**Background**

We supply a large consumer-electronics brand that sells drones under its own label and reviews our contract every year. It wants a folding GPS camera quadcopter for travellers, who carry it in a bag and film outdoors. Many will be flying for the first time. The yearly review looks hard at line stoppages and returns, so final assembly must need no soldering, and owners must be able to do simple upkeep.

**Goals**

- Record 1080p video, with the view tilting from level to straight down in 2.5 s or less.
- Let no more than a fifth of the rotors' shake at hover reach the camera.
- Measure the distance to obstacles all round, at its own height, once every 1.5 s.
- Hold position by satellite, and low over the ground where satellites are lost.
- Hover for at least 15 minutes, with peak thrust at least 1.5 times its weight.
- Show its position and heading by lights at dusk.
- Fold and unfold by hand. The battery comes out by hand, and a blade is changed with one hand tool.

**Constraints**

- 100,000 a year.
- Take-off mass under 250 g, the limit of the lightest legal class. No payload besides its own equipment.
- Folded, with propellers on, no more than 165 x 100 x 100 mm, to fit the carrying case.
- Supply 7.4 V nominal. The battery charges through a USB-C receptacle, 8.94 x 3.26 mm.
- On flat ground the camera must not touch at any tilt, with the arms open or folded.
- Withstand a touchdown that puts 5 N upward on any one ground contact.
- Dry weather, 0 to 40 °C.

---

## What the brief turns into

At 250 g the weight is 2.5 N, so each rotor hovers at about 0.6 N and needs at least 0.9 N at peak. I size for 1.2 N. An arm then sees 1.2 N of lift at 85 mm, 11 mN·m of motor reaction about its fold axis, and, where it carries a leg, 5 N at touchdown. The hard limits are the folded width and the mass.

## Three choices that set the layout

| Question | Taken | Alternative | Why it loses |
|---|---|---|---|
| Stowing four arms | Upright hinges, front arms above rear arms | All arms at one height, side by side | The rear motors would lie beside the 60 mm nose: 60 + 2 x 19.5 = 99 mm, and their folded blades stand out past 100 |
| | | Skewed rear hinges | Posts and bores leave the mould's pull, so each hinge needs a slide |
| Ranging all round | Two sensors in a turning turret | Four fixed sensors | At 45° each, 180° stays unseen |
| Steady picture | Camera yoke on soft dampers | Yoke screwed to the hull | Rotor shake at about 160 Hz reaches the lens undiminished |

## Folding one rotor under another

The rear rotor stands 12.1 mm above its arm: 7 mm bell, 0.8 mm hub, 4.3 mm screw shoulder and head. The front arm and the chin reach 10 mm below the front arm's top. Together that is 22.1 mm, so the front arms sit 22.5 mm higher and 0.4 mm remains. The rear arms must fold first.

The arms are 84 and 85 mm long. Open, the motors stand 194 mm apart across and 160 mm fore and aft, which leaves 41 mm between 118.6 mm propellers.

## Holding an arm open with no lock

Each arm turns on a 5.4 mm post, with a shell screw up its middle. A sprung plunger enters one groove when open and another when folded. Each groove lies 5° past its stop, so the plunger rests on a flank and keeps pushing the arm against the stop. The spring gives 4 N/mm x 3 mm = 12 N. On a 60° flank that is 12 / cos 30° x 2.1 mm = 29 mN·m before friction, against 11 mN·m from the motor.

Lift bends the neck, roughly a 10 x 6 mm channel with 1.2 mm walls: 1.2 N x 78 mm / 19 mm³ = 5 MPa. A 5 N touchdown on a front leg gives about 20 MPa, half of what ABS bears.

## Rotors and pack

| Axis | Needs | Has |
|---|---|---|
| Rotor, 13,700 rpm | 11 mN·m | 3.5 A x 3.4 mN·m/A = 12 mN·m |
| Camera tilt | Under 1 mN·m (8 g, 12 mm off axis at worst) | 10 mN·m rated |
| Turret pan | Friction of a 5 g head and a wire coil | 10 mN·m rated |

The motors are bought 1404 outrunners, 2,800 rpm/V, each on two ball bearings. Peak speed takes 4.9 V, and losses take 3.5 A x 0.7 ohm = 2.4 V. That uses almost all of 7.4 V, so peak thrust fades as the pack empties.

A 0.7 g blade pulls with 0.0007 kg x 0.0286 m x (1,435 rad/s)², about 40 N. Each blade therefore swings on a shouldered steel screw threaded into the bell.

Two 1,900 mAh pouch cells lie in a removable case, under foam that leaves 2.1 mm for swelling. Against cells of 2,200 mAh they save 2 x 39 g x 300 / 2,200 = 10.6 g. Each is also 1.6 mm thinner, so the case is 3.2 mm lower, which saves another 0.9 g. A key on the lid stops the pack entering upside down. Two side latches hold it. Its USB-C receptacle is reached only with the pack out. The charger beside it, on the battery board, raises 5 V to the 8.4 V of two full cells, balances them, and stops when their thermistor reads 45 °C.

## Camera and turret

A 2 g servo inside the camera head turns the head against the yoke. The head sweeps a radius of 17.2 mm about an axis 20.5 mm up, so it clears the ground by 3.3 mm. Moulded stops act 5° beyond each end of travel and protect the leads.

Four hollow silicone bellows carry the yoke. At an estimated 0.25 N/mm each, 13 g swings at about 45 Hz.

The same servo type turns the turret. Its lead lies in a flat coil of two and a half turns, which allows 180° each way without a slip ring. With a range sensor at each end of the head, 90° each way is enough.

## Boards and wires

The main board lies above the pack. The video board sits in the chin, over an aluminium heat spreader and vents. The GPS antenna looks up through the plastic nose, with its compass 16 mm from the video board's supply wires. A second camera in the belly tracks the ground.

Five wires run through each arm and round its hinge. A free loop in the hull takes up the 11 mm that folding pays out. All four arm plugs share one pin-out, so a swapped plug burns nothing, but it drives the wrong rotor; each rotor is checked before its blades go on. The fuse is 20 A for a 14 A peak.

## Materials and processes

At this volume tooling is justified almost everywhere.

| Pieces | Material | Process | What it asks of the shape |
|---|---|---|---|
| Shells, deck, arms, covers, camera halves, yoke, turret, button | ABS | Injection moulding | Walls of 1.0 to 1.25 mm, about 1° of draft, 3° where steel shuts on steel |
| Battery tray and lid | PC-ABS V0 | Injection moulding | Parted near mid-height |
| Blades | PA6 | Injection moulding | Edges 0.5 mm, not sharp |
| Lamp lenses, turret windows | PC | Injection moulding | Flanges that hide the gates |
| Faceplate | Acrylic | Injection moulding | Polished cavity |
| Plungers, servo couplers | Acetal | Injection moulding | Sliding and driving faces |
| Dampers | Silicone | Compression moulding | Stripped off a core pin |
| Hubs, heat spreader | Aluminium 5052-H32 | Blanking | Flat, round holes |
| GPS shield | Nickel silver | Stamping and folding | Corner reliefs |
| Detent springs | Spring steel | Coiling | Closed ends |
| Blade screws | Steel C10C | Cold heading, thread rolling, nylon patch on the thread | Shoulder and hexagon socket |
| Cell pad, thermal pad | Foam, silicone | Die cutting | Flat sheet |
| Twelve circuit boards | FR4 | Etching, reflow | Screws, slots or glue |

Motors, servos, cameras, cells, connectors and small screws are bought.

## Building it and opening it again

1. Build the arms, camera, video board, headlamps, deck with main board, top shell with turret, and battery as separate groups. All soldering happens here.
2. Hang the camera from the lower shell, fit the video board and the headlamps, and plug them together.
3. Drop the rear arms, then the front arms, onto their posts.
4. Lay in the deck and plug in the arms, the video board and the antennas.
5. Plug in the GPS and turret leads, then close the upper shell with six screws from below.
6. Fit hubs and blades, then slide in the battery.

For repair, the top lifts 50 mm on its leads before anything is unplugged. A blade comes off with a 1.5 mm hexagon key.

## Check against the brief

| Target | Verdict |
|---|---|
| Under 250 g | To be tested: with 2,200 mAh cells in their taller case, pieces, wires and paint would add up to about 260.4 g; the lighter cells and the lower case make that 260.4 - 10.6 - 0.9 = 249 g. The 1 g to spare must also carry the memory, height sensor and washers asked for below, and is less than the estimate can be wrong by, so it is not to be sold in that class unless weighed samples show it |
| Folded size | Met: 148 x 89 x 90 mm, within 165 x 100 x 100 mm, with the blades laid back by hand |
| 15 min hover | To be tested: 104 W at peak x (0.61 / 1.2)^1.5 + 6.5 W for the electronics = 44 W, so the 11.2 Wh usable of the pack's 14.1 Wh last only just 15 min. If they fall short, the rotors or the electronics must draw less, as larger cells would pass 250 g |
| Thrust 1.5 x weight | To be tested: 4.8 / 2.44 N = 2.0 |
| 1080p video | To be tested: camera and encoder give 1080p, but the aircraft stores nothing; the remote records what the radio link delivers, gaps included. The video board needs memory, unless the buyer, who is still to be asked, accepts recording in the remote |
| Tilt in 2.5 s | Met: 90° at 45°/s = 2.0 s |
| A fifth of the shake | To be tested: about 0.09 by the 45 Hz estimate |
| Ranging every 1.5 s | To be tested, for the sensors' range. The time is kept: one sensor would have to swing right round and back, and some directions would wait almost 2.4 s; the second, facing backward, halves the swing, so none waits over 2 x 180° / 300°/s = 1.2 s, and 0.3 s is left for turning back. At 15 pictures a second the turret moves 20° between two, and each is 45° wide |
| Position hold | To be tested by satellite. Low over the ground it isn't shown: the belly camera sees only angles, so it needs a height, and a range sensor facing down isn't in the model yet |
| Lights | To be tested: one lamp under each arm, and two in the nose for the heading |
| Folding by hand | To be tested: rear arms first, and with the hinges' play the front arms may brush the rear rotors until washers take it up |
| Battery and blade changes | Blades met, with one 1.5 mm key: a nylon patch locks each blade screw, because a plain one left without fresh thread locker can throw its blade. Patches wear, so every spare blade comes with a new screw; the battery is to be tested, for its latches' 5 N pinch |
| Camera off the ground | Met: 3.3 mm; chest feet hold it up when folded |
| 5 N touchdown | To be tested, hinges included |
| No soldering in final assembly | Met: every lead is soldered in step 1 and only plugged in later |
| 7.4 V, USB-C | 7.4 V met. Charging to be tested: 5 V x 2 A x 0.9 = 9 W puts back 14.1 Wh in 1.6 h at best, but the charger's 1 W of heat stays in the case with the cells |
| Dry, 0 to 40 °C | To be tested: processor temperature, and hover time at 0 °C, where cells give less and may have to be warmed first |
| 100,000 a year | Not shown: the processes suit it, but the numbers of mould cavities and assembly stations must be worked out from cycle times |

Weak spots:

- A sensor cone wider than about 7° each side of its axis sees the front propellers, and those readings must be masked. A single 25° cone would leave gaps there, so each sensor has eight rows of zones, of which only the middle two count: 2 x 45° / 8 = 11°, under the 14° that is free. Their range must be tested, above all in sunlight.
- The hinge's 0.2 mm of height play lets a motor move up to 1.6 mm. Lift takes this up in flight, but when folded it can close the 0.4 mm gap over the rear rotors. A spring washer at each arm's root must take up the play before release; none is in the model yet.
- The turret swings about 15 x 60 / 0.75 = 1,200 times a flight, on plastic gears and a flexing lead. How many flights they last must be found before release, or worn turrets may come back as returns.
- The camera has no roll axis, so the horizon leans with the aircraft.
- The vents are open to rain.

design.py (build123d, millimetres) builds the pieces and their assembly, and ends with product, the parts list, where each made piece names the folder of its shop programs. Its other words: bodies: what moves as one, the first standing still; joins: how the copies of a body hold; joints: a tree, each at 0 in the pose drawn; stops: copies that meet at the end of a range; followers: pushed along until they touch; springs: their two ends; cables: drawn only; order: each copy with the way it comes from, and how far; show: about six seconds of the product at work; limbs: a latch, tab or flap that bends as part of its piece; yearly: how many are made in a year; spec: the ratings, loads, sizes and flows of such a product; drives: what moves each axis; tools: tool points with their payload; balances: it walks, flies, swims or balances. Part 1 of 3:

FILE: design.py
"""Foldable GPS camera quadcopter: nose toward -y, the aircraft's left toward +x."""
import math
from collections import defaultdict, namedtuple
from functools import cache

from build123d import *


# ---- Mouldings and their screws
WALL, THIN, RIB = 1.2, 1.0, 1.0
DRAFT, PIN_DRAFT, SHUT_OFF, LEAD_IN = 1.0, 0.6, 3, 0.3  # steel shuts on steel at SHUT_OFF degrees
WALL_R, RIB_R, SHARP, BLUNT = 0.6, 0.3, 50, 40  # the radii between walls and at the roots of ribs and bosses; the turn between faces, in degrees, from which one is needed
GATE_POCKET, SHELL_GATE_X = (3.6, 0.5), -16.8  # width and depth of the room that a seat leaves for what remains of a gate
HORN_L, HORN_H, HORN_PLAY = 2, 2, 0.1  # the horns that guide the upper shell onto the lower
SCREW_D, SCREW_HEAD_D, SCREW_HEAD_H = 1.7, 3.2, 1.4  # thread-forming screws
PILOT_D, PILOT_L, CLEAR_D, SINK_D, BOSS_D = 1.35, 4.6, 1.9, 3.6, 3.6
SMALL_SCREW_D, SMALL_PILOT_D, SMALL_PILOT_L = 1.4, 1.1, 3.7  # in the shallow chin

# ---- Arms; side is where the wires leave the root of the left arm
Arm = namedtuple("Arm", "pivot top length angle fold width side leg")
FRONT = Arm(pivot=(25, -36.5), top=49.7, length=84, angle=-31, fold=118, width=10, side=1, leg=True)
REAR = Arm(pivot=(25, 35), top=27.2, length=85, angle=32, fold=-117, width=12, side=-1, leg=False)
ARM_H, ROOT_H, ROOT_R, NECK_HALF, NECK_L = 10, 7, 5.1, 5, 11
ARM_RAMP, ARM_BEVEL, ARM_STEP, ARM_STEP_AT = 6.3, 1.0, 0.6, 15
STOP_REACH, STOP_WALL = 9, 1.7
POD_D, SEAT_D, SEAT_H = 19.5, 17, 2.8
POST_D, POST_PLAY, END_PLAY, RING_R, SHELF_R = 5.4, 0.2, 0.1, 4.2, 5.6
SPIGOT_D, SPIGOT_H = 3.7, 0.8  # on the front posts, to locate the deck
DETENT_R, DETENT_TIP, DETENT_Z, PLUNGER_W, PLUNGER_END = 1.9, 0.5, -3.2, 3, 12
NOSE_W, NOSE_RAMP, PLUNGER_PLAY, PLUNGER_RESERVE = 2.2, 0.9, 0.2, 0.4  # the plunger's nose, and the travel left to its shoulders when it rests in a groove
DETENT_FLANK, DETENT_BIAS, DETENT_LIFT = 60, 5, 0.2  # each groove lies past its stop, so the plunger rests on a flank and holds the arm to the stop
SPRING_D, SPRING_WIRE, SPRING_COILS, SPRING_L, SPRING_FREE = 3, 0.5, 10, 9.5, 12.5
TROUGH_HALF, WIRE_WAY_Y = 1.6, 3.05
SLEEVE, SLEEVE_AT, SLEEVE_WALL = (8, 1.25, 4.5), (34, -4), 0.2
ARM_WIRES = [(0.8, 1.5), (0.8, 0.7), (0.8, -0.1), (0.6, -0.85), (0.6, -1.5)]  # three phases and the lamp's pair: diameter, and place across their ribbon
LOOP_X, LOOP_LOW = 14, 26  # the front arms' wires hang in a loop ahead of the pack
COVER_SCREWS, ARM_LAMP_BACK = (28, -17), 33  # from the pivot, and back from the motor
LEG_TOP, LEG_TIP = (2, -7.3, 10, 5.8), (3.8, -6.6, 5, 3)  # centre from the motor, length, width
LEG_COLLAR_H = 3.5
LEG_CORE_H, LEG_PEG_H, LEG_PEG_PLAY = 20, 5.5, 0.1

# ---- Motors (1404 outrunners) and propellers
# At 13,700 rpm a rotor lifts 1.2 N for 11 mN m and 3.5 A: 4.9 V of back EMF and 2.4 V lost in winding (0.4 ohm), driver, leads and pack (0.3 ohm). Thrust is twice the weight.
BELL_D, BELL_H, BELL_TOP, SHAFT_D = 17.4, 7, 2.2, 1.5
BELL_WALL, BELL_RIM, MOTOR_BASE_H, AIR_GAP = 0.85, 0.3, 2, 0.25  # the bell's wall is the magnets' flux ring
MOTOR_PCD, MOTOR_SCREW_D, MOTOR_SCREW_L, MOTOR_WASHER = 9, 1.6, 3.5, (4.5, 0.4)  # tightened to 0.03 N m, the washer bears with 7 MPa
STATOR_D, STATOR_H, STATOR_Z, TUBE_D, SLOTS, POLES = 14, 4, 0.2, 5.2, 9, 12
BEARING_D, BEARING_H, BEARING_ZS = 4, 2, (0.4 - SEAT_H, 2.4)
BLADE_PIVOT, HUB_T, HUB_W, HUB_R = 4.25, 0.8, 6.4, 3
BLADE_ROOT_D, BLADE_ROOT_H, BLADE_Z, BLADE_EDGE = 5.6, 3.3, 1.6, 0.5  # blunt edges
SHOULDER_D, SHOULDER_L, BLADE_SCREW_D, BLADE_SCREW_L, BLADE_HEAD_D, BLADE_HEAD_H = 2.8, 3.5, 2, 2.6, 5, 0.8  # the tip stays inside the bell's top, clear of the winding
HUB_HOLES = [(SHAFT_D + 0.1, (0, 0)), *((BLADE_SCREW_D + 0.1, (s * BLADE_PIVOT, 0)) for s in (1, -1))]  # diameter and place
BLADE_KEY, BLADE_SOCKET_H = 1.5, 1.2  # ISO 2936 hexagon key
BLADE = [(1.8, 3.4, 0, 18, 1.7), (6, 7, 0, 20, 1.5), (11, 11.4, -0.1, 19, 1.4), (17, 14, -0.3, 17, 1.3), (25, 14.4, -0.4, 15, 1.2),
         (34, 13, -0.2, 13, 1.1), (43, 10.6, 0, 11, 1), (50, 8, 0, 10, 0.9), (55, 4.8, -0.2, 9, 0.8)]  # from the pivot: chord, sweep, pitch, thickness
BLADE_SWING = (-126, 130)  # until it meets the other blade
# Arm, side, angle of the blades, hand. Diagonal rotors share a hand, as the aircraft must have them to fly.
ROTORS = {"front left": (FRONT, 1, 62, 1), "front right": (FRONT, -1, 118, -1), "rear left": (REAR, 1, 121, -1), "rear right": (REAR, -1, 60, 1)}

# ---- Body
NOSE_SEAM, WING_SEAM, TAIL_SEAM = 46.5, FRONT.top + END_PLAY, REAR.top + END_PLAY
SEAM = [(-130, NOSE_SEAM), (-50, NOSE_SEAM), (-47.5, WING_SEAM), (-2, WING_SEAM), (17, TAIL_SEAM), (100, TAIL_SEAM)]
FLANK, BAND, BELLY, BILGE, CHEST, TAIL, TAIL_LEAN = 19.2, 0.7, 12, 3, -36, 52, 10
NOSE_PLAN = [(7, -85.5), (28.5, -69), (30, -52), (30.3, -27)]
PLAN = [*NOSE_PLAN, (FLANK, -3), (FLANK, 57)]
NOSE_LEAN, CHIN, CHIN_TOP, CHIN_IN = 27, FRONT.top - ARM_H, 42.7, 3.4
HOOD = [(-90, 51.6, 15, 50.2, 44.5), (-75, 56.1, 17, 54.7, 49), (-60, 59.5, 19, 58, 52.4), (-45, 61.7, 20.7, 59.9, 54.6), (-30, 62.8, 21.7, 60.7, 55.6), (-15, 63.3, 22, 60.7, 55.6),
        (0, 63.3, 22, 60.4, 55.4), (15, 63, 22, 59.8, 54.8), (30, 62.4, 22, 59, 54), (45, 61.4, 22, 57.8, 52.8), (60, 60, 22, 56.2, 51.2)]  # y, crown, ridge x, ridge z, z at the eave
EAVE_X, RIDGE_STEP = 30, 0.7
HOOD_WALL, HULL_WALL = 1.15, 1.25  # the roof, and the upright walls of the hull
SCOOP = [(-14, 21, 62.5), (10, 15.5, 60), (34, 13, 58.8), (58, 12, 57.2)]  # y, x and z of the tail ridge's foot
SCOOP_W, SCOOP_FALL = 12, 4.5
SCOOP_BEVEL, EYE_SINK, EYE_RIM, EYE_POINT = 0.8, 0.25, 0.8, 3.5
BAND_EDGE = [(-14, 53), (13, BELLY - 3)]
EAR, EAR_TOP = [(17, 23), (29.7, 30.7), (32.7, 38.6), (17, 48)], 32.3
FEET, FOOT_PAD_D, FOOT_PAD_H = [(12.5, 32), (10, -27.5)], 4, 1  # the pair under the chest keeps the camera off the ground, open or folded
NOSE_SCREW = (24.3, -56)
LAMP_ALONG, LAMP_L, LAMP_H, LAMP_BODY, LAMP_BOARD = 13.9, 15, 3.8, (17, 5, 1.8), (14, 5, 0.8)
LAMP_PADS = [(-5.6, 1), (-5.6, -1)]
TAIL_VENT_X, TAIL_VENT_ZS = 7.5, (46.2, 48.6, 53, 55.4)
BELLY_VENT_YS, CHIN_VENT_XS = range(-16, 42, 5), (-5.4, -1.8, 1.8, 5.4)

# ---- Battery
VOLTS, PEAK_AMPS = 7.4, 14
PACK_HALF, PACK_FRONT, PACK_REAR, PACK_BOTTOM, PACK_TOP, PACK_WALL, PACK_LEAD_IN, BAY_PLAY = 14.9, -24.8, TAIL + 10, 13.6, 39.8, 1, 1, 0.3
CELL, CELL_Y, CELL_Z, CELL_PLAY = (26, 62, 10.4), 15.3, PACK_BOTTOM + PACK_WALL, 0.2
TAB_W, TAB_T, TAB_X = 4, 0.2, 9.5
CELL_TABS = [(s * TAB_X, CELL_Z + (k + 0.5) * CELL[2]) for k in (0, 1) for s in (1, -1)]
THERMISTOR, THERMISTOR_AT, THERMISTOR_PITCH = (3, 4, 0.5), (-TAB_X, CELL_Z + CELL[2]), 1.4
CELL_PAD, PACK_FRAME, PACK_KEY, PACK_KEY_Y = (16, 50, 5), (18, 17), (1.5, 12, 1.2), -11
PACK_BOARD, PACK_BOARD_Y, PACK_BOARD_Z = (26.4, 22.8, 1), -18.8, 26.9
CHARGE_SOCKET, CHARGE_SOCKET_Z = (8.94, 3.26, 7.3), PACK_TOP - 0.2  # a USB-C receptacle, its mouth just inside the lid
CHARGER, CHARGER_COIL, CHARGER_X, CHARGER_Z = (4, 4, 0.8), (4, 4, 2), 7.6, 34.5  # one each side of the receptacle
LATCH_YS, LATCH_ROOT, LATCH_SLOT, LATCH_BEND = (48.7, 58.8), CELL_Z + 0.4, 1, 7
BARB_Y, BARB_H, BARB_DEPTH, GRIP_YS, GRIP_H, GRIP_DEPTH = TAIL - WALL - 0.2, 1.2, 2.4, (53.8, 56, 58.2), 1.6, 5
SOCKET, PLUG, PLUG_Y, PLUG_SCREW_X, BLADE_PITCH = (14, 5.5, 6), (14, 5, 7), PACK_FRONT - 3.2, 10, 3
GUIDE_YS, TONGUE_Y, RAIL_X, RAIL_YS, RAIL_RAMP, RAIL_FLANK, STOP_RIB_X = (-16, 2, 21, 44), -22, 9, (-20, 50), 4, 45, 6
DECK_FRONT, DECK_REAR, DECK_WINDOWS = -42.5, 45, [(0, -30, 13, 17), (0, -2, 17, 26), (0, 28, 22, 28), *((s * x, y, 4.2, length) for x, y, length in ((13.5, -1, 28), (15.2, -27, 16)) for s in (1, -1))]  # x, y, width and length
DECK_RAIL_YS = (-8, 8)  # where the ramp of its rails starts and ends
GUARD_T, GUARD_YS, GUARD_LOW, CHUTE_X = 1, GUIDE_YS[2:], 20, 17.2  # the walls that keep the rear arms' wires from the pack, and the chute behind them

# ---- Boards
MAIN_BOARD, MAIN_Y, MAIN_Z = (31.6, 83.5, 0.8), 0.75, 52.8
MAIN_SCREWS = [(s * x, y) for x, y in ((7.7, -18.6), (13.4, 38.8)) for s in (1, -1)]
ARM_SOCKET, ARM_SOCKET_PITCH, ARM_SOCKET_MOUTH = (7.9, 4.6, 1.55), 1.2, 2.4  # Molex Pico-EZmate 78171, mated from above
ARM_SOCKETS = {"front left": (10.6, -37.9, 0), "front right": (-8.2, -37.9, 0), "rear left": (12, 28.5, 90), "rear right": (-12, 26.1, -90)}  # x, y and turn; all four have one pin-out
MAIN_SOCKETS = {"GPS": (-12.65, -18.6, -90, 6), "turret": (12.65, -18.1, 90, 7), "video": (1, -37.85, 0, 4)}  # x, y, turn and ways; no two take the same plug
RADIO_JACK, WIFI_JACK, JACK_H = (12.6, 4.6), (-12, -69.4), 1.9  # U.FL, mated
LINK_PADS = [(x, y) for y in (-49.9, -48.5) for x in (-5.6, -4.2)]
GPS_PADS = [(x, y) for y in (-49.9, -48.1) for x in (-8.7, -10.5, -12.3)]
ANTENNA, ANTENNA_AT = (4.5, 16, 0.4), (20.4, -24)
POWER_PADS = [(1.8, PLUG_Y), (-1.8, PLUG_Y)]
SWITCH, SWITCH_Y, SWITCH_REACH, SWITCH_Z = (3.5, 2.9, 1.35), 40.9, 2.1, 0.7  # Panasonic EVQP7A
BUTTON_D, BUTTON_TRAVEL, BUTTON_PLAY, BUTTON_Z = 4.4, 0.2, 0.3, MAIN_Z + MAIN_BOARD[2] + SWITCH_Z
VIDEO_BOARD, VIDEO_Y, VIDEO_Z, VIDEO_SCREW = (33, 26, 0.8), -60, 44.3, (13, -64)
VIDEO_SOCKET_Y, LAMP_SOCKET = VIDEO_Y + VIDEO_BOARD[1] / 2 - 3.2, (13.3, -56.6)
VIDEO_SOCKETS = {"flow": (-11.3, 6), "camera": (2.9, 8), "servo": (12.4, 3)}  # x, ways
PROCESSOR, PROCESSOR_Y = (10, 10, 0.9), -65.5  # under the video board
SPREADER, SPREADER_PAD, SPREADER_R, PAD_SQUEEZE = (20, 22, 0.5), (10, 10, 0.5), 2, 0.1
SPREADER_Z, PEG_D, PEG_X = VIDEO_Z - PROCESSOR[2] - SPREADER_PAD[2] + PAD_SQUEEZE - SPREADER[2], 1.3, 8.2
SPREADER_HOLES = [(PEG_D + 0.2, (s * PEG_X, 0)) for s in (1, -1)]  # diameter and place
GPS_BOARD, GPS_Y, GPS_Z, GPS_SCREW_X, PATCH = (30, 22, 0.8), -57.5, 51.6, 12, (15, 15, 4)
PATCH_Y, PATCH_FEED, COMPASS_Y = 1, 1.2, -8.2
SHIELD, SHIELD_Y, SHIELD_T, SHIELD_RELIEF, SHIELD_HOLE_D = (13.6, 12.6, 3), 3.4, 0.2, 0.5, 2
FLOW_Y, MODULE, MODULE_LENS_D = -29.5, (8.5, 8.5, 4.6), 5.4
SOCKET_BACK, SOCKET_FACE, SOCKET_MOUTH, SOCKET_H = 1.7, 2.55, 4.55, 2.9  # JST SH, 1 mm pitch, from the middle of its lands; the mouth is the back of its plug

# ---- Camera; the head's sizes are from the tilt axis
TILT_Y, TILT_Z = -67.3, 20.5
HEAD, HEAD_R, HEAD_FRONT, HEAD_BACK, HEAD_DRAFT, HEAD_WALL = [(10.2, -13.5), (12.4, 12.5)], 2.2, 11.4, 9, 3, 1.1
FACE, FACE_SINK, FACE_T, FACE_RIM = [(8.5, -11.7), (10.5, 10.7)], 0.6, 1, 0.5
FACE_PANELS = [[(8.6, 0.2), (9.5, 9.8)], [(7.6, -10.8), (8.5, -1.2)]]
LENS_UP, LENS_DOWN, HEAD_SCREW = 5.8, -7, (7, 7.6)
TRUNNION_D, TRUNNION_BORE, TRUNNION_X, COLLAR_X = 6.5, 4.3, 14.3, 12.3
YOKE_IN, YOKE_OUT, YOKE_BACK, YOKE_BRIDGE, YOKE_H = 13.5, 21.7, 29.8, 18, 9
KNOB_R, KNOB_X, CAP_R, CAP_X = 7, 18, 6.3, 23.4
TILT_DOWN, TILT_OVER = 90, 5  # the servo works from level to TILT_DOWN, and the stops lie TILT_OVER beyond each end
TILT_PAD_X, TILT_PAD_Y, LUG_W, FRONT_LUG_L, BACK_LUG_L = 11.5, 4.75, 1.2, 5, 6.7  # the stops, between the head and the knobs
YOKE_SCREWS = [(s * x, y) for x, y in ((18.4, 16), (9.5, 25)) for s in (1, -1)]
DAMPERS = [(s * x, y) for x, y in ((17.6, 7.5), (15.5, 25)) for s in (1, -1)]
DAMPER_D, DAMPER_NECK_D, DAMPER_HEAD_D, DAMPER_WALL, DAMPER_LIP, DAMPER_FOLDS = 6.6, 4.8, 5.8, 0.6, 0.6, 3
DAMPER_GAP, DAMPER_CONE, DAMPER_TAIL_D, DAMPER_TAIL_L, CABLE_SLOT_Y = CHIN - TILT_Z - YOKE_H, 1.4, 1.4, 3.5, 24
SERVO, SERVO_R, SERVO_CAP_H, TILT_SERVO_X = (8.2, 16, 11.5), 0.5, 3, -8
SPLINE_D, SPLINE_L, SPLINE_TEETH, SPLINE_DEPTH = 3, 2.2, 15, 0.2
COUPLER_D, COUPLER_H, COUPLER_GAP, SERVO_REACH, DRIVE_W, DRIVE_H = 5.2, 3.1, 0.2, 26.5, 2.8, 3

# ---- Turret; its sizes are from the pan axis
PAN_Y, TURRET_SEAT, TURRET_TOP, PAN_SERVO_Z = -17.5, 61.2, 74, 56.9
BASE_PLAN = [(7.8, -13), (9, -11.8), (9, 13.8), (7.8, 15)]
TURRET_SCREW, NECK_D, NECK_BORE, NECK_TOP = (5, -8.8), 10, 7.6, 76.8
NECK_FLANGE_D, NECK_FLANGE_H, NECK_PLAY = 11.6, 1.1, 0.2
GROMMET_D, GROMMET_RIM, TURRET_LEAD_D, TURRET_LEAD_X = 4.4, 0.5, 0.8, 1
TURRET_FLOOR, TURRET_HALF, TURRET_BEVEL, TURRET_WALL, TURRET_BLEND = 75.5, 10.2, 1.9, 1.1, 1.8
TURRET_SIDE = [(-13.8, 1.8), (-12, 0), (12, 0), (13.8, 1.8), (13.8, 12.5), (12, 14.3), (-12, 14.3), (-13.8, 12.5)]
EYE_Z, EYE_WINDOW, EYE_POD = 7.15, (14.6, 8.8), (-4.6, 7.15)
TURRET_BOLTS, RANGE_BOARD, RANGE_Y, RANGE_LEAD = [EYE_POD, (-EYE_POD[0], EYE_POD[1])], (16, 11, 0.8), -8.6, (-5.4, -3.7)
RANGE_SENSOR = (6.4, 3, 1.5)  # one looks ahead and one back; only the middle two of its eight rows count, which pass over the propellers
COIL_RS, COIL_TURNS, COIL_Z, LEAD_CLIP_Y = (3.1, 5.9), 2.5, NECK_TOP + NECK_FLANGE_H + 0.6, -6.6  # the range board's lead lies in a flat coil


# ---- Helpers
def tan(angle):
    return math.tan(math.radians(angle))


def polar(radius, angle, centre=(0, 0)):
    return centre[0] + radius * math.cos(math.radians(angle)), centre[1] + radius * math.sin(math.radians(angle))


def both(half):
    """A whole outline from its +x half."""
    return [*half, *((-x, y) for x, y in reversed(half))]


def pair(solid):
    return [solid, solid.mirror(Plane.YZ)]


def rect(x, y, length, width, corner=0):
    """Corners of a rectangle about (x, y), cut off at 45 degrees if corner is given."""
    a, b = length / 2, width / 2
    half = [(a - corner, -b), (a, corner - b), (a, b - corner), (a - corner, b)] if corner else [(a, -b), (a, b)]
    return [(x + u, y + v) for u, v in both(half)]


def inset(points, by):
    """The outline with every edge moved inward."""
    edges = list(zip(points, [*points[1:], points[0]]))
    way = math.copysign(1, sum(a[0] * b[1] - b[0] * a[1] for a, b in edges))
    normals = [(way * (a[1] - b[1]) / math.dist(a, b), way * (b[0] - a[0]) / math.dist(a, b)) for a, b in edges]
    reach = [by / (1 + m[0] * n[0] + m[1] * n[1]) for m, n in zip([normals[-1], *normals], normals)]
    return [(x + k * (m[0] + n[0]), y + k * (m[1] + n[1])) for (x, y), m, n, k in zip(points, [normals[-1], *normals], normals, reach)]


def stack(*levels):
    """A flat-faced solid through outlines, each given as (points, z)."""
    rings = [[(x, y, z) for x, y in points] for points, z in levels]
    sides = [[a[k - 1], a[k], b[k], b[k - 1]] for a, b in zip(rings, rings[1:]) for k in range(len(a))]
    return Solid(Shell([Face(Wire.make_polygon(corners)) for corners in (rings[0], rings[-1], *sides)])).fix()


def block(points, z0, z1, draft=DRAFT, wall=0, level=None):
    """The outline (true at z0, or at level) drawn from z0 to z1, narrowing by the draft; wall insets it."""
    level, lean = z0 if level is None else level, math.copysign(1, z1 - z0) * tan(draft)
    return stack(*((inset(points, wall + (z - level) * lean), z) for z in (z0, z1)))


def along_x(points, reach=100):
    """A (y, z) outline drawn right across."""
    return Plane.YZ * block(points, -reach, reach, 0)


def along_y(points, reach=100):
    """An (x, z) outline drawn right through."""
    return Plane.XZ * block(points, -reach, reach, 0)


def pin(at, z0, z1, d, draft=PIN_DRAFT):
    """A boss or a core pin of diameter d at z0, narrowing toward z1."""
    plane, high = Plane((*at, z0), z_dir=(0, 0, z1 - z0)), abs(z1 - z0)
    return Solid.make_cone(d / 2, d / 2 - high * tan(draft), high, plane) if draft else Solid.make_cylinder(d / 2, high, plane)


def pilot(at, mouth, floor):
    """The hole that a screw forms its thread in, tapering beyond the thread to core the boss out."""
    end = mouth + PILOT_L
    return pin(at, mouth, end, PILOT_D, 0) + pin(at, end, floor, PILOT_D, 2)


def screw_well(at, mouth, seat, end):
    """One stepped core pin: the well of a screw's head down to its seat, and the hole of its shank."""
    return pin(at, seat, mouth, SINK_D - 0.2, -DRAFT) + pin(at, end, seat, CLEAR_D - 0.1, -PIN_DRAFT)


def gate_pocket(x, y, seat, length):
    """Sunk into a seat under the gate of the piece that stands on it."""
    width, depth = GATE_POCKET
    return block(rect(x, y, width, length), seat - depth, seat + 0.1, -SHUT_OFF)


def rod_x(x0, x1, d, y=0, z=0):
    return Plane.YZ * pin((y, z), x0, x1, d, 0)


def rounded(points, radius):
    with BuildSketch(mode=Mode.PRIVATE) as sketch:
        Polygon(*points, align=None)
        fillet(sketch.vertices(), radius)
    return sketch.sketch


def anywhere(at):
    return True


def off_parting(at):
    return abs(at.Z) > 0.01


def sharp_edges(shape, inside, where, turn=SHARP):
    """The shape's inside corners, or else its outside ones, whose middles lie where asked."""
    sides, found = defaultdict(list), []
    for face in shape.faces():
        for edge in face.edges():
            sides[edge].append(face)
    for edge, faces in sides.items():
        if where(at := edge @ 0.5):
            first, second = faces[0].normal_at(at), faces[-1].normal_at(at)
            if first.get_angle(second) > turn and shape.is_inside(at + (first - second) * 0.01) == inside:
                found.append(edge)
    return found


def eased(hollow, radius, where, turn=SHARP):
    """A hollow with its sharp edges rounded, which gives the moulding its inside radii."""
    return hollow.fillet(radius, sharp_edges(hollow, False, where, turn))


def add_rooted(part, solids, radius=RIB_R, where=anywhere):
    """Adds ribs or bosses, with a radius at their roots."""
    add(solids)
    boxes = [solid.bounding_box() for solid in solids]
    on_them = lambda at: any((at - box.center()).length < box.diagonal / 2 and solid.is_inside(at, 0.001) for solid, box in zip(solids, boxes))
    fillet(sharp_edges(part.part, True, lambda at: where(at) and on_them(at)), radius)


def cut(solids):
    add(solids, mode=Mode.SUBTRACT)


ON_FLOOR = (Align.CENTER, Align.CENTER, Align.MIN)
HANGING = (Align.CENTER, Align.CENTER, Align.MAX)


# ---- Body
def swung(arm, x, y, folded=False, past=0):
    """A point of the left arm, y toward its wire side, in the body's plan; past turns the arm on beyond its stop."""
    angle = arm.angle + arm.fold * folded + arm.side * (past if folded else -past)
    return polar(y * arm.side, angle + 90, polar(x, angle, arm.pivot))


def tail_y(z):
    return TAIL - (z - TAIL_SEAM) * tan(TAIL_LEAN)


def under_seam():
    return along_x([*SEAM, (SEAM[-1][0], -40), (SEAM[0][0], -40)])


def over_seam():
    return along_x([*SEAM, (SEAM[-1][0], 110), (SEAM[0][0], 110)])


def hood(wall):
    """The crown between its two ridges, and the shoulder facets outside them."""
    sections = []
    for y, crown, ridge_x, ridge_z, eave_z in HOOD:
        ridge = (ridge_x - 0.4 * wall, ridge_z - wall)
        foot = (ridge[0] + RIDGE_STEP, ridge_z - RIDGE_STEP - wall)
        slope = (ridge_z - RIDGE_STEP - eave_z) / (EAVE_X - ridge_x - RIDGE_STEP)
        half = [ridge, foot, (EAVE_X + 3, foot[1] - slope * (EAVE_X + 3 - foot[0])), (EAVE_X + 3, 18)]
        corners = [Vector(x, y, z) for x, z in both(half)]
        arc = Edge.make_three_point_arc(corners[-1], (0, y, crown - wall), corners[0])
        sections.append(Wire([arc, *(Edge.make_line(a, b) for a, b in zip(corners, corners[1:]))]))
    return Solid.make_loft(sections)


def tail_scoop(wall):
    outlines = [(y, inset([(x, z), (x + SCOOP_W, z - SCOOP_FALL), (x + SCOOP_W, z + 7), (x - 3, z + 7)], -wall)) for y, x, z in SCOOP]
    return Solid.make_loft([Wire.make_polygon([(x, y, z) for x, z in points]) for y, points in outlines])


def scoop_bevel():
    """A facet along the edge between the scoop and the flank; it runs out at the wing."""
    sections = []
    for y, x, z in SCOOP:
        edge = z - (FLANK - x) * SCOOP_FALL / SCOOP_W - (SCOOP_BEVEL if y > 0 else -2 * SCOOP_BEVEL)
        sections.append(Wire.make_polygon([(FLANK + u, y, edge + v) for u, v in ((0.5, -0.5), (0.5, 3), (-3, 3))]))
    return Solid.make_loft(sections)


def servo_plan(y):
    return rect(0, y + (SERVO[1] - SERVO[0]) / 2, SERVO[0], SERVO[1])


def turret_well(wall):
    """The seat of the turret's base and the well of its servo."""
    seat = block([(x, y + PAN_Y) for x, y in both(BASE_PLAN)], TURRET_SEAT - wall, 69, -DRAFT, -0.15 - wall)
    well = block(servo_plan(PAN_Y), PAN_SERVO_Z - wall, 68, -DRAFT, -0.05 - wall)
    return [seat, well if wall else eased(well, SERVO_R, lambda at: at.Z < 67)]


@cache
def upper_skin(wall):
    nose = lambda z: NOSE_PLAN[0][1] + (z - NOSE_SEAM - 0.5) * tan(NOSE_LEAN)
    with BuildPart(mode=Mode.PRIVATE) as skin:
        add(hood(min(wall, HOOD_WALL)))
        add(block(both(PLAN), 23, 68, wall=wall, level=NOSE_SEAM), mode=Mode.INTERSECT)
        add(along_x(inset([(nose(38), 13), (nose(38), 38), (nose(71), 71), (tail_y(71), 71), (tail_y(13), 13)], wall)), mode=Mode.INTERSECT)
        cut(pair(tail_scoop(wall)))
        if not wall:
            cut(pair(scoop_bevel()))
        cut(turret_well(wall))
    return skin.part


def ear_room():
    return block([(FLANK + 0.6, 26.4), *inset(EAR, WALL)[1:3], (FLANK + 0.6, 44.4)], TAIL_SEAM - 1, EAR_TOP - WALL, 3)


def lamp_place(side):
    """The headlamp's plane: on the inside of the nose facet, z inward."""
    (x0, y0), (x1, y1) = NOSE_PLAN[:2]
    angle = math.degrees(math.atan2(y1 - y0, x1 - x0))
    x, y = polar(WALL + 0.1, angle + 90, polar(LAMP_ALONG, angle, (x0, y0)))
    (u, v), (m, n) = polar(1, angle), polar(1, angle + 90)
    return Plane((side * x, y, NOSE_SEAM + LAMP_H / 2), x_dir=(-u, -side * v, 0), z_dir=(side * m, n, 0))


def lamp_outline():
    return both([(LAMP_L / 2, -LAMP_H / 2), (LAMP_L / 2 - 1.8, LAMP_H / 2)])


def lamp_eye():
    """The shallow sinking round the left headlamp, drawn out to a point toward the nose."""
    low, high, half = -LAMP_H / 2 - 0.5, LAMP_H / 2 + EYE_RIM, LAMP_L / 2 + EYE_RIM
    outline = [(half + EYE_POINT, low), (half - 2.4, high), (1.6 - half, high), (-half - 0.6, low)]
    return lamp_place(1) * block(outline, -3, 0, 0) & block(both(PLAN), NOSE_SEAM - 1, 60, wall=-2).cut(block(both(PLAN), NOSE_SEAM - 1, 60, -PIN_DRAFT, EYE_SINK, NOSE_SEAM))


def upper_notches():
    """Openings in the rim: the two headlamps in their eyes, and the battery bay with the way for the pack's key."""
    lamp = both([(LAMP_L / 2 + 0.55, -LAMP_H / 2 - 1), (LAMP_L / 2 - 1.75, LAMP_H / 2 + 0.05)])
    bay = block(rect(0, TAIL, 2 * (PACK_HALF + BAY_PLAY), 14), TAIL_SEAM - 1, PACK_TOP + BAY_PLAY)
    keyway = block(rect(0, TAIL, PACK_KEY[0] + 3 * BAY_PLAY, 14), PACK_TOP, PACK_TOP + PACK_KEY[2] + BAY_PLAY)
    return [*(lamp_place(s) * block(lamp, -3, 0.3, 0) for s in (1, -1)), *pair(lamp_eye()), bay, keyway]


def tail_holes():
    vents = [block(rect(s * TAIL_VENT_X, z, 6, 1.2), -TAIL - 2, -tail_y(z) + 2.5, 0) for s in (1, -1) for z in TAIL_VENT_ZS]
    return [Plane.XZ * hole for hole in (*vents, pin((0, BUTTON_Z), -TAIL, -tail_y(BUTTON_Z) + 2.5, BUTTON_D + 0.3, 0))]


@cache
def make_upper_shell():
    deck_top, gps_top = WING_SEAM + THIN, GPS_Z + GPS_BOARD[2]
    bosses = [(FRONT.pivot, deck_top, POST_D, 5.2), (NOSE_SCREW, NOSE_SEAM, BOSS_D, 7.5), ((GPS_SCREW_X, GPS_Y), gps_top, BOSS_D, 5.6)]
    with BuildPart() as shell:
        add(upper_skin(0))
        add_rooted(shell, pair(stack((EAR, TAIL_SEAM), (inset(EAR, 0.1), EAR_TOP - 0.8), (inset(EAR, 0.8), EAR_TOP))), where=lambda at: at.Z > TAIL_SEAM + 0.1)
        cut(eased(upper_skin(WALL), WALL_R, lambda at: at.Z > TAIL_SEAM))
        cut(under_seam())
        cut(pair(eased(ear_room(), WALL_R, lambda at: at.Z > TAIL_SEAM)))
        add_rooted(shell, [boss for at, z, d, _ in bosses for boss in pair(pin(at, z, 67, d, -PIN_DRAFT) & upper_skin(WALL / 2))])
        add_rooted(shell, pair(pin(REAR.pivot, TAIL_SEAM, EAR_TOP - 1, BOSS_D + 0.6, -PIN_DRAFT)))
        cut([hole for at, z, _, deep in bosses for hole in pair(pilot(at, z, z + deep))])
        cut(pair(pin(REAR.pivot, TAIL_SEAM, EAR_TOP - 1.1, PILOT_D, 0)))
        # Two ribs that hold the deck's tail down
        add(pair(block(rect(PACK_HALF + 1.2, DECK_REAR + 0.2, WALL, 4.2), deck_top, 63, -PIN_DRAFT) & upper_skin(WALL / 2)))
        cut(upper_notches())
        cut(tail_holes())
        # The pocket for the gate of the turret's base, on a pad that keeps the wall's thickness
        gate_y = PAN_Y + BASE_PLAN[-1][1] - WALL / 2
        add(block(rect(0, gate_y, GATE_POCKET[0] + 2 * THIN, WALL + 2 * THIN), TURRET_SEAT - THIN, TURRET_SEAT - GATE_POCKET[1] - HOOD_WALL, SHUT_OFF))
        cut(gate_pocket(0, gate_y, TURRET_SEAT, WALL + 0.1))
        screw_x, screw_y = TURRET_SCREW
        cut([pin((x, PAN_Y + screw_y), TURRET_SEAT - 2, TURRET_SEAT + 1, d, 0) for x, d in ((screw_x, CLEAR_D), (-screw_x, CLEAR_D), (0, GROMMET_D))])
    return shell.part


def stouter(wall):
    """What the hull's upright walls have more than its floors."""
    return wall * (HULL_WALL / WALL - 1)


def tub(half, wall):
    """The hull's section, drawn from nose to tail; half is its half width at the wing seam."""
    width = lambda z: half + (z - WING_SEAM) * tan(DRAFT) - stouter(wall)
    return along_y(inset(both([(width(BELLY) - BILGE, BELLY), (width(BELLY + BILGE), BELLY + BILGE), (width(58), 58)]), wall))


def nose_pan(wall):
    plan = both(NOSE_PLAN)
    band = lambda z: inset(plan, wall + stouter(wall) + (NOSE_SEAM - z) * tan(DRAFT))
    knee, floor = CHIN_TOP + 0.4 * wall, CHIN + wall
    pan = stack((inset(plan, CHIN_IN + 0.4 * wall), floor), (band(knee), knee), (band(55), 55))
    return pan & block(rect(0, CHEST - 27.5 + wall, 80, 57), 33, 57, 0)


def shelf_top(arm):
    return arm.top - ROOT_H - END_PLAY


def hinge_pocket(arm, wall=0):
    """The room that the arm's root turns in. The front pocket's forward wall is the open stop; where the pocket leaves the shell, its ends lean more."""
    flank = FLANK + (shelf_top(arm) - WING_SEAM) * tan(DRAFT) + BAND * (arm is REAR) - 0.05
    if arm is REAR:
        points = mouth = [(flank, 23.5), (45, 23.5), (45, 48), (flank, 48)]
    else:
        stop = [swung(arm, 25, -NECK_HALF), swung(arm, 4.6, -NECK_HALF), swung(arm, 3.6, -ROOT_R - 0.3), swung(arm, -2.6, -ROOT_R - 0.3)]
        points = [*stop, (flank, -37.5), (flank, -24.5), (46, -24.5)]
        mouth = [stop[0], swung(arm, STOP_REACH - 0.5, -NECK_HALF), (flank, arm.pivot[1]), *points[-2:]]
    if wall:
        return block(points, CHIN, 57, PIN_DRAFT, -wall - 0.2)
    outboard = block(rect(flank + 20, arm.pivot[1], 40, 60), shelf_top(arm), 57, -PIN_DRAFT)
    return block(points, shelf_top(arm), 57, -PIN_DRAFT) + (block(mouth, shelf_top(arm), 57, -SHUT_OFF) & outboard)


def wire_notch(arm):
    """Long enough for the wires of the open and of the folded arm."""
    y = arm.pivot[1] + arm.side * (RING_R - 1)
    return block(rect(FLANK - 0.2, y, 3.6, 8.8), shelf_top(arm) + 0.8, 57, -DRAFT)


@cache
def lower_skin(wall, radius=0):
    tail = lambda z: TAIL + (z - TAIL_SEAM) * tan(SHUT_OFF)
    chest = CHEST + stouter(wall)
    side = [(chest - 0.8, 59), (chest, BELLY + 1.5), (chest + 1.5, BELLY), (tail(BELLY), BELLY), (tail(59), 59)]
    with BuildPart(mode=Mode.PRIVATE) as skin:
        add(tub(FLANK, wall))
        add(tub(FLANK + BAND, wall) & along_x(inset([*BAND_EDGE, (70, BAND_EDGE[1][1]), (70, BAND_EDGE[0][1])], wall)))
        add(along_x(inset(side, wall * 1.001)), mode=Mode.INTERSECT)
        nose = nose_pan(wall)
        if radius:
            fillet(sharp_edges(skin.part, False, lambda at: at.Z < WING_SEAM, BLUNT), radius)
            nose = nose.offset_3d([], -radius, kind=Kind.INTERSECTION).offset_3d([], radius).cut(*pair(hinge_pocket(FRONT, wall)))
            add(eased(nose, radius, lambda at: at.Y < FRONT.pivot[1] - 1 and at.Z < WING_SEAM))
        else:
            add(nose.cut(*pair(hinge_pocket(FRONT, wall))) if wall else nose)
    return skin.part


def shelf(arm):
    """What carries the hinge post. Its straight edges are the stops of the folded arms and of the open rear arm."""
    inner, ahead = FLANK - 0.5, -arm.side
    folded = [(inner, swung(arm, 11, NECK_HALF, True)[1]), swung(arm, 11, NECK_HALF, True), swung(arm, 0, NECK_HALF, True)]
    reach = STOP_REACH if arm is REAR else 4
    opened = [swung(arm, 0, -NECK_HALF), swung(arm, reach, -NECK_HALF), swung(arm, reach, -NECK_HALF - STOP_WALL), (inner, arm.pivot[1] + ahead * (12 if arm is REAR else 6))]
    low = arm.top - ARM_H
    return [block([*folded, arm.pivot, *opened], low, shelf_top(arm), 0), pin(arm.pivot, low, shelf_top(arm), 2 * SHELF_R, 0)]


def rear_stop():
    """The back wall of the rear hinge; the open arm lies against it over its whole height."""
    inner, face, back = FLANK - 0.5, -NECK_HALF, -NECK_HALF - STOP_WALL
    plan = [swung(REAR, 3, face), swung(REAR, STOP_REACH, face), swung(REAR, STOP_REACH, back), (inner, 47), (inner, 45.4), (24, 44.6), swung(REAR, 3, back)]
    return block(plan, shelf_top(REAR), TAIL_SEAM, PIN_DRAFT)


def vee(root, half):
    """The detent's section: a flat at root, and two flanks out to the width 2 x half."""
    tip = DETENT_TIP / 2
    rise = (half - tip) / tan(DETENT_FLANK)
    return [(root + rise, half), (root, tip), (root, -tip), (root + rise, -half)]


def hinge_post(arm):
    """The pivot, with a detent groove for the open arm and one for the folded arm."""
    grooves = [block([swung(arm, x, y, folded, DETENT_BIAS) for x, y in vee(DETENT_R, POST_D / 2)], arm.top - ROOT_H + 1.5, arm.top + 1, -PIN_DRAFT) for folded in (False, True)]
    led_in = lambda solid: solid.chamfer(LEAD_IN, None, [solid.edges().sort_by(Axis.Z)[-1]])
    post = led_in(pin(arm.pivot, shelf_top(arm), arm.top + END_PLAY, POST_D)).cut(*grooves)
    return post.fuse(led_in(pin(arm.pivot, WING_SEAM, WING_SEAM + SPIGOT_H, SPIGOT_D, 0))) if arm is FRONT else post


def feet(wall):
    outside = lambda at: stack((rect(*at, 4.6, 6, 1), FOOT_PAD_H), (rect(*at, 6.5, 13, 1.2), BELLY + 0.5))
    inside = lambda at: eased(stack((rect(*at, 2.3, 4.2), FOOT_PAD_H + 1.5), (rect(*at, 4.2, 11.2), BELLY + 2)), WALL_R, lambda at: at.Z < BELLY)
    return [foot for at in FEET for foot in pair(inside(at) if wall else outside(at))]


def horn(at, inward, seam):
    """Stands on a rib, inside the upper shell's wall at the point given; its sloping face draws that wall into line."""
    plan = lambda start: [polar(v, inward + 90, polar(u, inward, at)) for u, v in ((start, -WALL / 2), (WALL + HORN_L, -WALL / 2), (WALL + HORN_L, WALL / 2), (start, WALL / 2))]
    face = WALL + HORN_PLAY
    return stack((plan(face), seam), (plan(face), seam + HORN_H / 4), (plan(WALL + HORN_L - THIN + 0.05), seam + HORN_H)), plan(WALL / 2)


def lamp_holder():
    """Two ledges under a headlamp's lens and two ribs behind it."""
    in_plan = lambda points: [tuple(lamp_place(1).from_local_coords((x, 0, z)))[:2] for x, z in points]
    length, width, high = LAMP_BODY
    middle, solids = NOSE_SEAM + LAMP_H / 2, []
    for x in (length / 2 - WALL / 2, WALL / 2 - length / 2):
        solids.append(block(in_plan(rect(x, high / 2 + 0.2, WALL, high + 2)), middle - width / 2, CHIN, -PIN_DRAFT))
        solids.append(block(in_plan(rect(x, high + 1.2, WALL, 2.2)), middle + 1, CHIN, -PIN_DRAFT))
    return [solid & nose_pan(WALL / 2) for solid in solids]


def screw_seats():
    """The shell screws: their place, the height at which they bear, and that of the seam."""
    return [(FRONT.pivot, CHIN + 1.5, WING_SEAM + SPIGOT_H), (REAR.pivot, REAR.top - ARM_H + 1.5, TAIL_SEAM), (NOSE_SCREW, NOSE_SEAM - 1.5, NOSE_SEAM)]


def screw_wells():
    return [well for at, seat, seam in screw_seats() for well in pair(screw_well(at, seat - 6, seat, seam))]


def bay_mouth():
    """With the pocket for the upper shell's gate at one side."""
    return block(rect(0, TAIL, 2 * (PACK_HALF + BAY_PLAY) - 0.3, 6), BELLY + WALL, 43, -DRAFT) + gate_pocket(SHELL_GATE_X, TAIL, TAIL_SEAM, 3)


def wire_guard():
    """Hangs from the deck between two of the hull's guide ribs, and its shoulders rest on them."""
    x = PACK_HALF + BAY_PLAY + GUARD_T / 2
    wall = block(rect(x, sum(GUARD_YS) / 2, GUARD_T, GUARD_YS[1] - GUARD_YS[0] + RIB), GUARD_LOW, WING_SEAM, -PIN_DRAFT)
    return wall.cut(*(block(rect(x, y, 4, 2), TAIL_SEAM, GUARD_LOW - 1, -DRAFT) for y in GUARD_YS))


@cache
def make_lower_shell():
    floor, guide = BELLY + WALL, PACK_HALF + BAY_PLAY
    with BuildPart() as shell:
        add(lower_skin(0))
        fillet(sharp_edges(shell.part, True, lambda at: abs(at.X) < 1), WALL_R)
        add_rooted(shell, feet(0))
        cut(lower_skin(WALL, WALL_R))
        cut(feet(WALL))
        for plan, seam in ((rect(FLANK - 0.9, -29.5, 1.2, 11), WING_SEAM), (rect(FLANK - 0.6, REAR.pivot[1], 1.2, 24), TAIL_SEAM)):  # thicker walls behind the hinges
            add(pair(block(plan, seam, floor, -PIN_DRAFT) & lower_skin(WALL / 2)))
        cut(over_seam())
        for arm in (FRONT, REAR):
            add([piece for solid in shelf(arm) for piece in pair(solid)])
            cut(pair(hinge_pocket(arm)))
            cut(pair(wire_notch(arm)))
            add(pair(hinge_post(arm)))
        add(pair(rear_stop()))
        cut(pair(block([swung(FRONT, x, y) for x, y in rect(SHELF_R + 5.2, 0, 10, 2 * NECK_HALF)], CHIN - 1, shelf_top(FRONT), 0)))  # where the front arm's beam passes the chin
        cut(bay_mouth())
        # Battery rails with a ramp at the mouth, and guides
        start, end = RAIL_YS
        rail = block(rect(RAIL_X, (start + end) / 2, RIB, end - start), PACK_BOTTOM, floor - 0.1, -RAIL_FLANK)
        add(pair(rail - along_x([(end, floor - 0.1), (end + 1, floor - 0.1), (end + 1, PACK_BOTTOM), (end - RAIL_RAMP, PACK_BOTTOM)])))
        guides = [rib for y in GUIDE_YS for rib in pair(block(rect(guide + 2.4, y, 5, RIB + 0.3), TAIL_SEAM, floor - 0.5, -PIN_DRAFT) & lower_skin(WALL / 2))]
        add_rooted(shell, guides, where=lambda at: BELLY + BILGE + 1 < at.Z < TAIL_SEAM - 0.1)
        # Ribs that stop the pack, and take its push on the battery plug
        front, steps = CHEST + WALL / 2, ((PACK_FRONT - 0.1, TAIL_SEAM - PLUG[2] / 2 - 1), (PLUG_Y - PLUG[1] / 2 - 0.1, TAIL_SEAM + 1))
        stops = [block(rect(STOP_RIB_X, (back + front) / 2, WALL, back - front), top, floor - 0.1, -PIN_DRAFT, level=steps[0][1]) for back, top in steps]
        add_rooted(shell, [rib for stop in stops for rib in pair(stop & lower_skin(WALL / 2))], where=lambda at: at.Y < PLUG_Y - PLUG[1] or at.Z < floor + 0.1)
        # Horns at the nose, the cheeks and the tail, and the headlamps' holders
        for at, inward in (((NOSE_PLAN[0][0] - 3, NOSE_PLAN[0][1] + 0.15), 90), ((NOSE_PLAN[1][0] + 0.4, NOSE_PLAN[1][1] + 5), 175)):
            tip, rib = horn(at, inward, NOSE_SEAM)
            add([*pair(tip), *pair(block(rib, NOSE_SEAM, CHIN, -PIN_DRAFT) & nose_pan(WALL / 2))])
        add([tip for y in GUARD_YS for tip in pair(horn((FLANK + (NOSE_SEAM - TAIL_SEAM) * tan(DRAFT), y), 180, TAIL_SEAM)[0])])
        add([piece for solid in lamp_holder() for piece in pair(solid)])
        # Two ribs with pegs, which hold the heat spreader over the vents and up to the processor
        add_rooted(shell, pair(block(rect(PEG_X, PROCESSOR_Y, PEG_D + 0.2, SPREADER_PAD[1] + 2), SPREADER_Z, CHIN + WALL - 0.1, -PIN_DRAFT)))
        add(pair(pin((PEG_X, PROCESSOR_Y), SPREADER_Z, SPREADER_Z + SPREADER[2] + 0.2, PEG_D, 3)))
        # Bosses for the video board and the nose screws
        add_rooted(shell, pair(pin(VIDEO_SCREW, VIDEO_Z, CHIN + WALL - 0.1, BOSS_D, -PIN_DRAFT)))
        cut(pair(pin(VIDEO_SCREW, VIDEO_Z, VIDEO_Z - SMALL_PILOT_L, SMALL_PILOT_D, 0)))
        add_rooted(shell, pair(pin(NOSE_SCREW, NOSE_SEAM, CHIN, SINK_D + 2, -PIN_DRAFT) & nose_pan(WALL / 2)))
        cut(screw_wells())
        # Openings in the belly and the chin
        cut([block(rect(0, y, 15, 2.4), BELLY - 1, floor + 0.2, 0) for y in BELLY_VENT_YS])
        cut(pin((0, FLOW_Y), BELLY - 1, floor + 0.2, MODULE_LENS_D + 0.2, 0))
        cut([block(rect(x, PROCESSOR_Y, 2, 18), CHIN - 1, CHIN + 2, 0) for x in CHIN_VENT_XS])
        cut(block(rect(0, TILT_Y + CABLE_SLOT_Y, 9, 3.6), CHIN - 1, CHIN + 2, 0))
        cut([pin((x, TILT_Y + y), CHIN - 1, CHIN + 2, DAMPER_NECK_D, 0) for x, y in DAMPERS])
    return shell.part


@cache
def make_deck():
    top = WING_SEAM + THIN
    plan = inset(both(PLAN), WALL + 0.3)
    with BuildPart() as deck:
        add(block(plan, WING_SEAM, top, 0) & block(rect(0, (DECK_FRONT + DECK_REAR) / 2, 80, DECK_REAR - DECK_FRONT), 43, 53, 0))
        # Ramped rails that steer the pack's front down to its plug, and the wire guards
        under, (knee, end) = PACK_TOP + BAY_PLAY, DECK_RAIL_YS
        rail = block(rect(PLUG_SCREW_X, (PLUG_Y + end) / 2, GUARD_T, end - PLUG_Y), under, WING_SEAM, -PIN_DRAFT)
        add(pair(rail - along_x([(knee, under), (end + 1, under), (end + 1, WING_SEAM)])))
        add(pair(wire_guard()))
        # Two cored posts that the battery plug hangs on
        post, plug_top = (PLUG_SCREW_X, PLUG_Y), TAIL_SEAM + PLUG[2] / 2
        add(pair(pin(post, plug_top, WING_SEAM, BOSS_D, -PIN_DRAFT)))
        cut([*pair(pin(post, plug_top, plug_top + PILOT_L, PILOT_D + 0.05)), *pair(pin(post, top, plug_top + PILOT_L + THIN, BOSS_D - 1.5))])
        # The main board's bosses, and a prop under each front arm's socket
        add([pin(at, MAIN_Z, top, BOSS_D + 0.1, -DRAFT) for at in MAIN_SCREWS])
        add([pin(at, WING_SEAM, MAIN_Z - PILOT_L - THIN, BOSS_D + 0.2) for at in MAIN_SCREWS])
        cut([pin(at, MAIN_Z, MAIN_Z - PILOT_L, PILOT_D + 0.05) for at in MAIN_SCREWS])
        add([pin(ARM_SOCKETS[name][:2], top, MAIN_Z, 2, 0) for name in ("front left", "front right")])
        with BuildSketch(Plane.XY.offset(WING_SEAM)):
            for x, y, width, length in DECK_WINDOWS:
                with Locations((x, y)):
                    RectangleRounded(width, length, 2)
            # Open notches for the arms' wires, and the holes that locate it
            with Locations((0, DECK_FRONT - 1)):
                RectangleRounded(MAIN_BOARD[0] + 3, 5, 2)
            with Locations(*((s * (CHUTE_X + 1.35), ARM_SOCKETS[name][1]) for name, (arm, s, _, _) in ROTORS.items() if arm is REAR)):
                RectangleRounded(4, 9, 1)
            with Locations(*((s * FRONT.pivot[0], FRONT.pivot[1]) for s in (1, -1))):
                Circle(SPIGOT_D / 2 + 0.08)
        extrude(amount=THIN, mode=Mode.SUBTRACT)
    return deck.part


@cache
def make_lamp_lens():
    length, width, high = LAMP_BODY
    with BuildPart() as lens:
        Box(length, width, high, align=ON_FLOOR)
        add(block(lamp_outline(), 0, -WALL, DRAFT))
        with Locations((0, 0, high)):
            Box(length - 5, width - 2, high, align=HANGING, mode=Mode.SUBTRACT)
    return lens.part


def button_flange_z(y):
    """The flange's face, along the button's axis: its play short of the leaning tail wall, so that the shell cannot press the switch."""
    return tail_y(BUTTON_Z + y) - WALL / math.cos(math.radians(TAIL_LEAN)) - BUTTON_PLAY - SWITCH_Y - SWITCH_REACH


@cache
def make_power_button():
    """Along z, from the switch outward; its flange keeps it behind the tail wall."""
    ends = [(y, button_flange_z(y)) for y in (-BUTTON_D / 2 + 0.5, BUTTON_D / 2 - 0.5)]
    with BuildPart() as button:
        Cylinder(BUTTON_D / 2, button_flange_z(0) + BUTTON_PLAY + WALL + 0.8, align=ON_FLOOR)
        chamfer(button.edges().filter_by(GeomType.CIRCLE), LEAD_IN)
        add(along_x([*ends, *((y, z - THIN) for y, z in reversed(ends))], BUTTON_D / 2 + 1.3))
    return button.part


# ---- Arms: origin on the pivot, top at z = 0, wires on the +y side
def arm_underside(rise, far):
    """All that lies under the arm's stepped underside, lifted by rise; or over it if far is positive."""
    knee = ARM_RAMP + 0.45 * rise
    line = [(-40, rise - ROOT_H), (knee, rise - ROOT_H), (knee + ARM_H - ROOT_H, rise - ARM_H), (140, rise - ARM_H)]
    return along_y([*line, (140, far), (-40, far)])


def beam_plan(arm):
    """The rear arm's beam widens behind its neck, on the side away from the wires."""
    swell = [(NECK_L, -NECK_HALF), (NECK_L + 3, NECK_HALF - arm.width)] * (arm.width > 2 * NECK_HALF)
    return [(0, -NECK_HALF), *swell, (arm.length, NECK_HALF - arm.width), (arm.length, NECK_HALF), (0, NECK_HALF)]


def leg_plan(arm, size):
    return rect(arm.length + size[0], size[1], size[2], size[3], size[3] / 5)


def leg_hollow(arm, size, play):
    return inset(rect(arm.length + size[0], *size[1:]), WALL + play)

def leg_core(arm, play=0):
    share = LEG_CORE_H / (arm.top - ARM_H - LEG_COLLAR_H)
    tip = [a + (b - a) * share for a, b in zip(LEG_TOP, LEG_TIP)]
    core = stack((leg_hollow(arm, tip, play), -ARM_H - LEG_COLLAR_H - LEG_CORE_H), (leg_hollow(arm, LEG_TOP, play), THIN - ARM_H + 0.5))
    return eased(core, WALL_R - play, lambda at: at.Z < -ARM_H)


def cover_screws(arm):
    return [(x % arm.length, 0) for x in COVER_SCREWS]


def motor_screws():
    return [polar(MOTOR_PCD / 2, angle) for angle in (0, 120, 240)]


def arm_hollows(arm):
    """The channel, the room under the motor, the wire way round the root and the bore."""
    low, roof, end = -ARM_H - 1, -WALL, arm.length - ARM_STEP_AT - THIN
    channel = block(beam_plan(arm), low, roof, wall=WALL, level=THIN - ARM_H) & along_y(
        [(ROOT_R, low), (ROOT_R, roof), (end, roof), (end + ARM_STEP, roof - ARM_STEP), (arm.length - POD_D / 2, roof - ARM_STEP), (arm.length - POD_D / 2 + 0.2, -SEAT_H - WALL), (arm.length - 2, -SEAT_H - WALL), (arm.length - 2, low)])
    channel = eased(channel, WALL_R, lambda at: at.Z > roof - ARM_STEP - 0.1 and abs(at.Y) > 2)
    pod = eased(pin((arm.length, 0), low, -SEAT_H - WALL, POD_D - 2 * THIN, DRAFT), THIN / 2, lambda at: at.Z > low)
    way = block([(ROOT_R + 1, 2.55), (ROOT_R + 1, 3.72), (0, 3.72), (0, 2.55)], low, roof, PIN_DRAFT, level=-ROOT_H)
    way += block([(5, 3.2), (5, 8), (-8, 8), (-8, 1.2), (0, 0.5), (0.5, 3.2)], low, roof, SHUT_OFF, level=roof)
    way -= pin((0, 0), low - 1, 0, 2 * RING_R - 0.15, -PIN_DRAFT)
    return [channel, pod, way, pin((0, 0), low, 0, POST_D + POST_PLAY + 2 * (-ROOT_H - low) * tan(PIN_DRAFT))]


def trough():
    """It narrows to a window in the hinge ring, which passes the plunger's nose and stops its shoulders."""
    end, window = PLUNGER_END + SPRING_L, (NOSE_W + PLUNGER_PLAY) / 2
    half = [(0, window), (RING_R, window), (RING_R, TROUGH_HALF), (end, TROUGH_HALF)]
    return block([*half, *((x, -y) for x, y in reversed(half))], -ROOT_H, DETENT_Z + TROUGH_HALF, PIN_DRAFT, level=DETENT_Z + TROUGH_HALF)


def washer_rooms(arm):
    return [pin((arm.length + x, y), -SEAT_H - WALL, -ARM_H - LEG_PEG_H, MOTOR_WASHER[0] + 0.3, -PIN_DRAFT) for x, y in motor_screws()]


@cache
def arm_body(arm):
    rim, motor, end = THIN - ARM_H, (arm.length, 0), PLUNGER_END + SPRING_L
    plan = beam_plan(arm)
    step = arm.length - ARM_STEP_AT
    with BuildPart() as body:
        add(stack((plan, rim), (inset(plan, (-rim - ARM_BEVEL) * tan(DRAFT)), -ARM_BEVEL), (inset(plan, ARM_BEVEL), 0)))
        cut(along_y([(step, 0.1), (step + 0.7, -ARM_STEP), (arm.length + 1, -ARM_STEP), (arm.length + 1, 0.1)]))
        add([pin((0, 0), rim, 0, 2 * ROOT_R + 0.1, DRAFT), pin(motor, rim, 0, POD_D, DRAFT)])
        if arm.leg:
            add(block(leg_plan(arm, LEG_TOP), rim, rim + 2.5, 3, -0.5))
        cut(arm_underside(THIN, -60))
        cut(arm_hollows(arm))
        # The detent's trough
        side, wall = TROUGH_HALF + 0.95, WALL / 2 - NECK_HALF
        housing = block([(ROOT_R - 1, side), (ROOT_R - 1, wall), (NECK_L, wall), (NECK_L + 2, -side), (end + 1.8, -side), (end + 1.8, side)], -THIN, DETENT_Z - 2, PIN_DRAFT)
        add_rooted(body, [housing], where=lambda at: at.X > NECK_L + 2)
        cut(trough())
        if arm.leg:  # a peg in the hollow of the leg
            add(leg_core(arm, LEG_PEG_PLAY) & block(leg_plan(arm, LEG_TOP), rim + 1, rim - LEG_PEG_H, 0))
            add(block(leg_hollow(arm, LEG_TOP, LEG_PEG_PLAY), rim + 0.5, -SEAT_H - THIN, -PIN_DRAFT) & pin(motor, rim, 0, POD_D - THIN, DRAFT))
        # The motor's seat, with holes for its screws, its clip and its wires
        cut([eased(pin(motor, -SEAT_H, 1, SEAT_D, -DRAFT), RIB_R, lambda at: at.Z < 0), *washer_rooms(arm)])
        with BuildSketch(Plane(origin=(*motor, -SEAT_H))):
            with Locations(motor_screws()):
                Circle(MOTOR_SCREW_D / 2 + 0.1)
            Circle(1.8)
            with Locations((-6.2, 0)):
                RectangleRounded(2.8, 4, 0.8)
        extrude(amount=-WALL, mode=Mode.SUBTRACT)
        # Bosses for the cover's screws
        add_rooted(body, [pin(at, rim + 1.5, -THIN, BOSS_D, -PIN_DRAFT) for at in cover_screws(arm)])
        cut([pilot(at, rim + 1.5, -WALL) for at in cover_screws(arm)])
    return body.part


def cover_wells(arm):
    return [screw_well(at, -ARM_H - 1, 1.5 - ARM_H, THIN + 1.5 - ARM_H) for at in cover_screws(arm)]
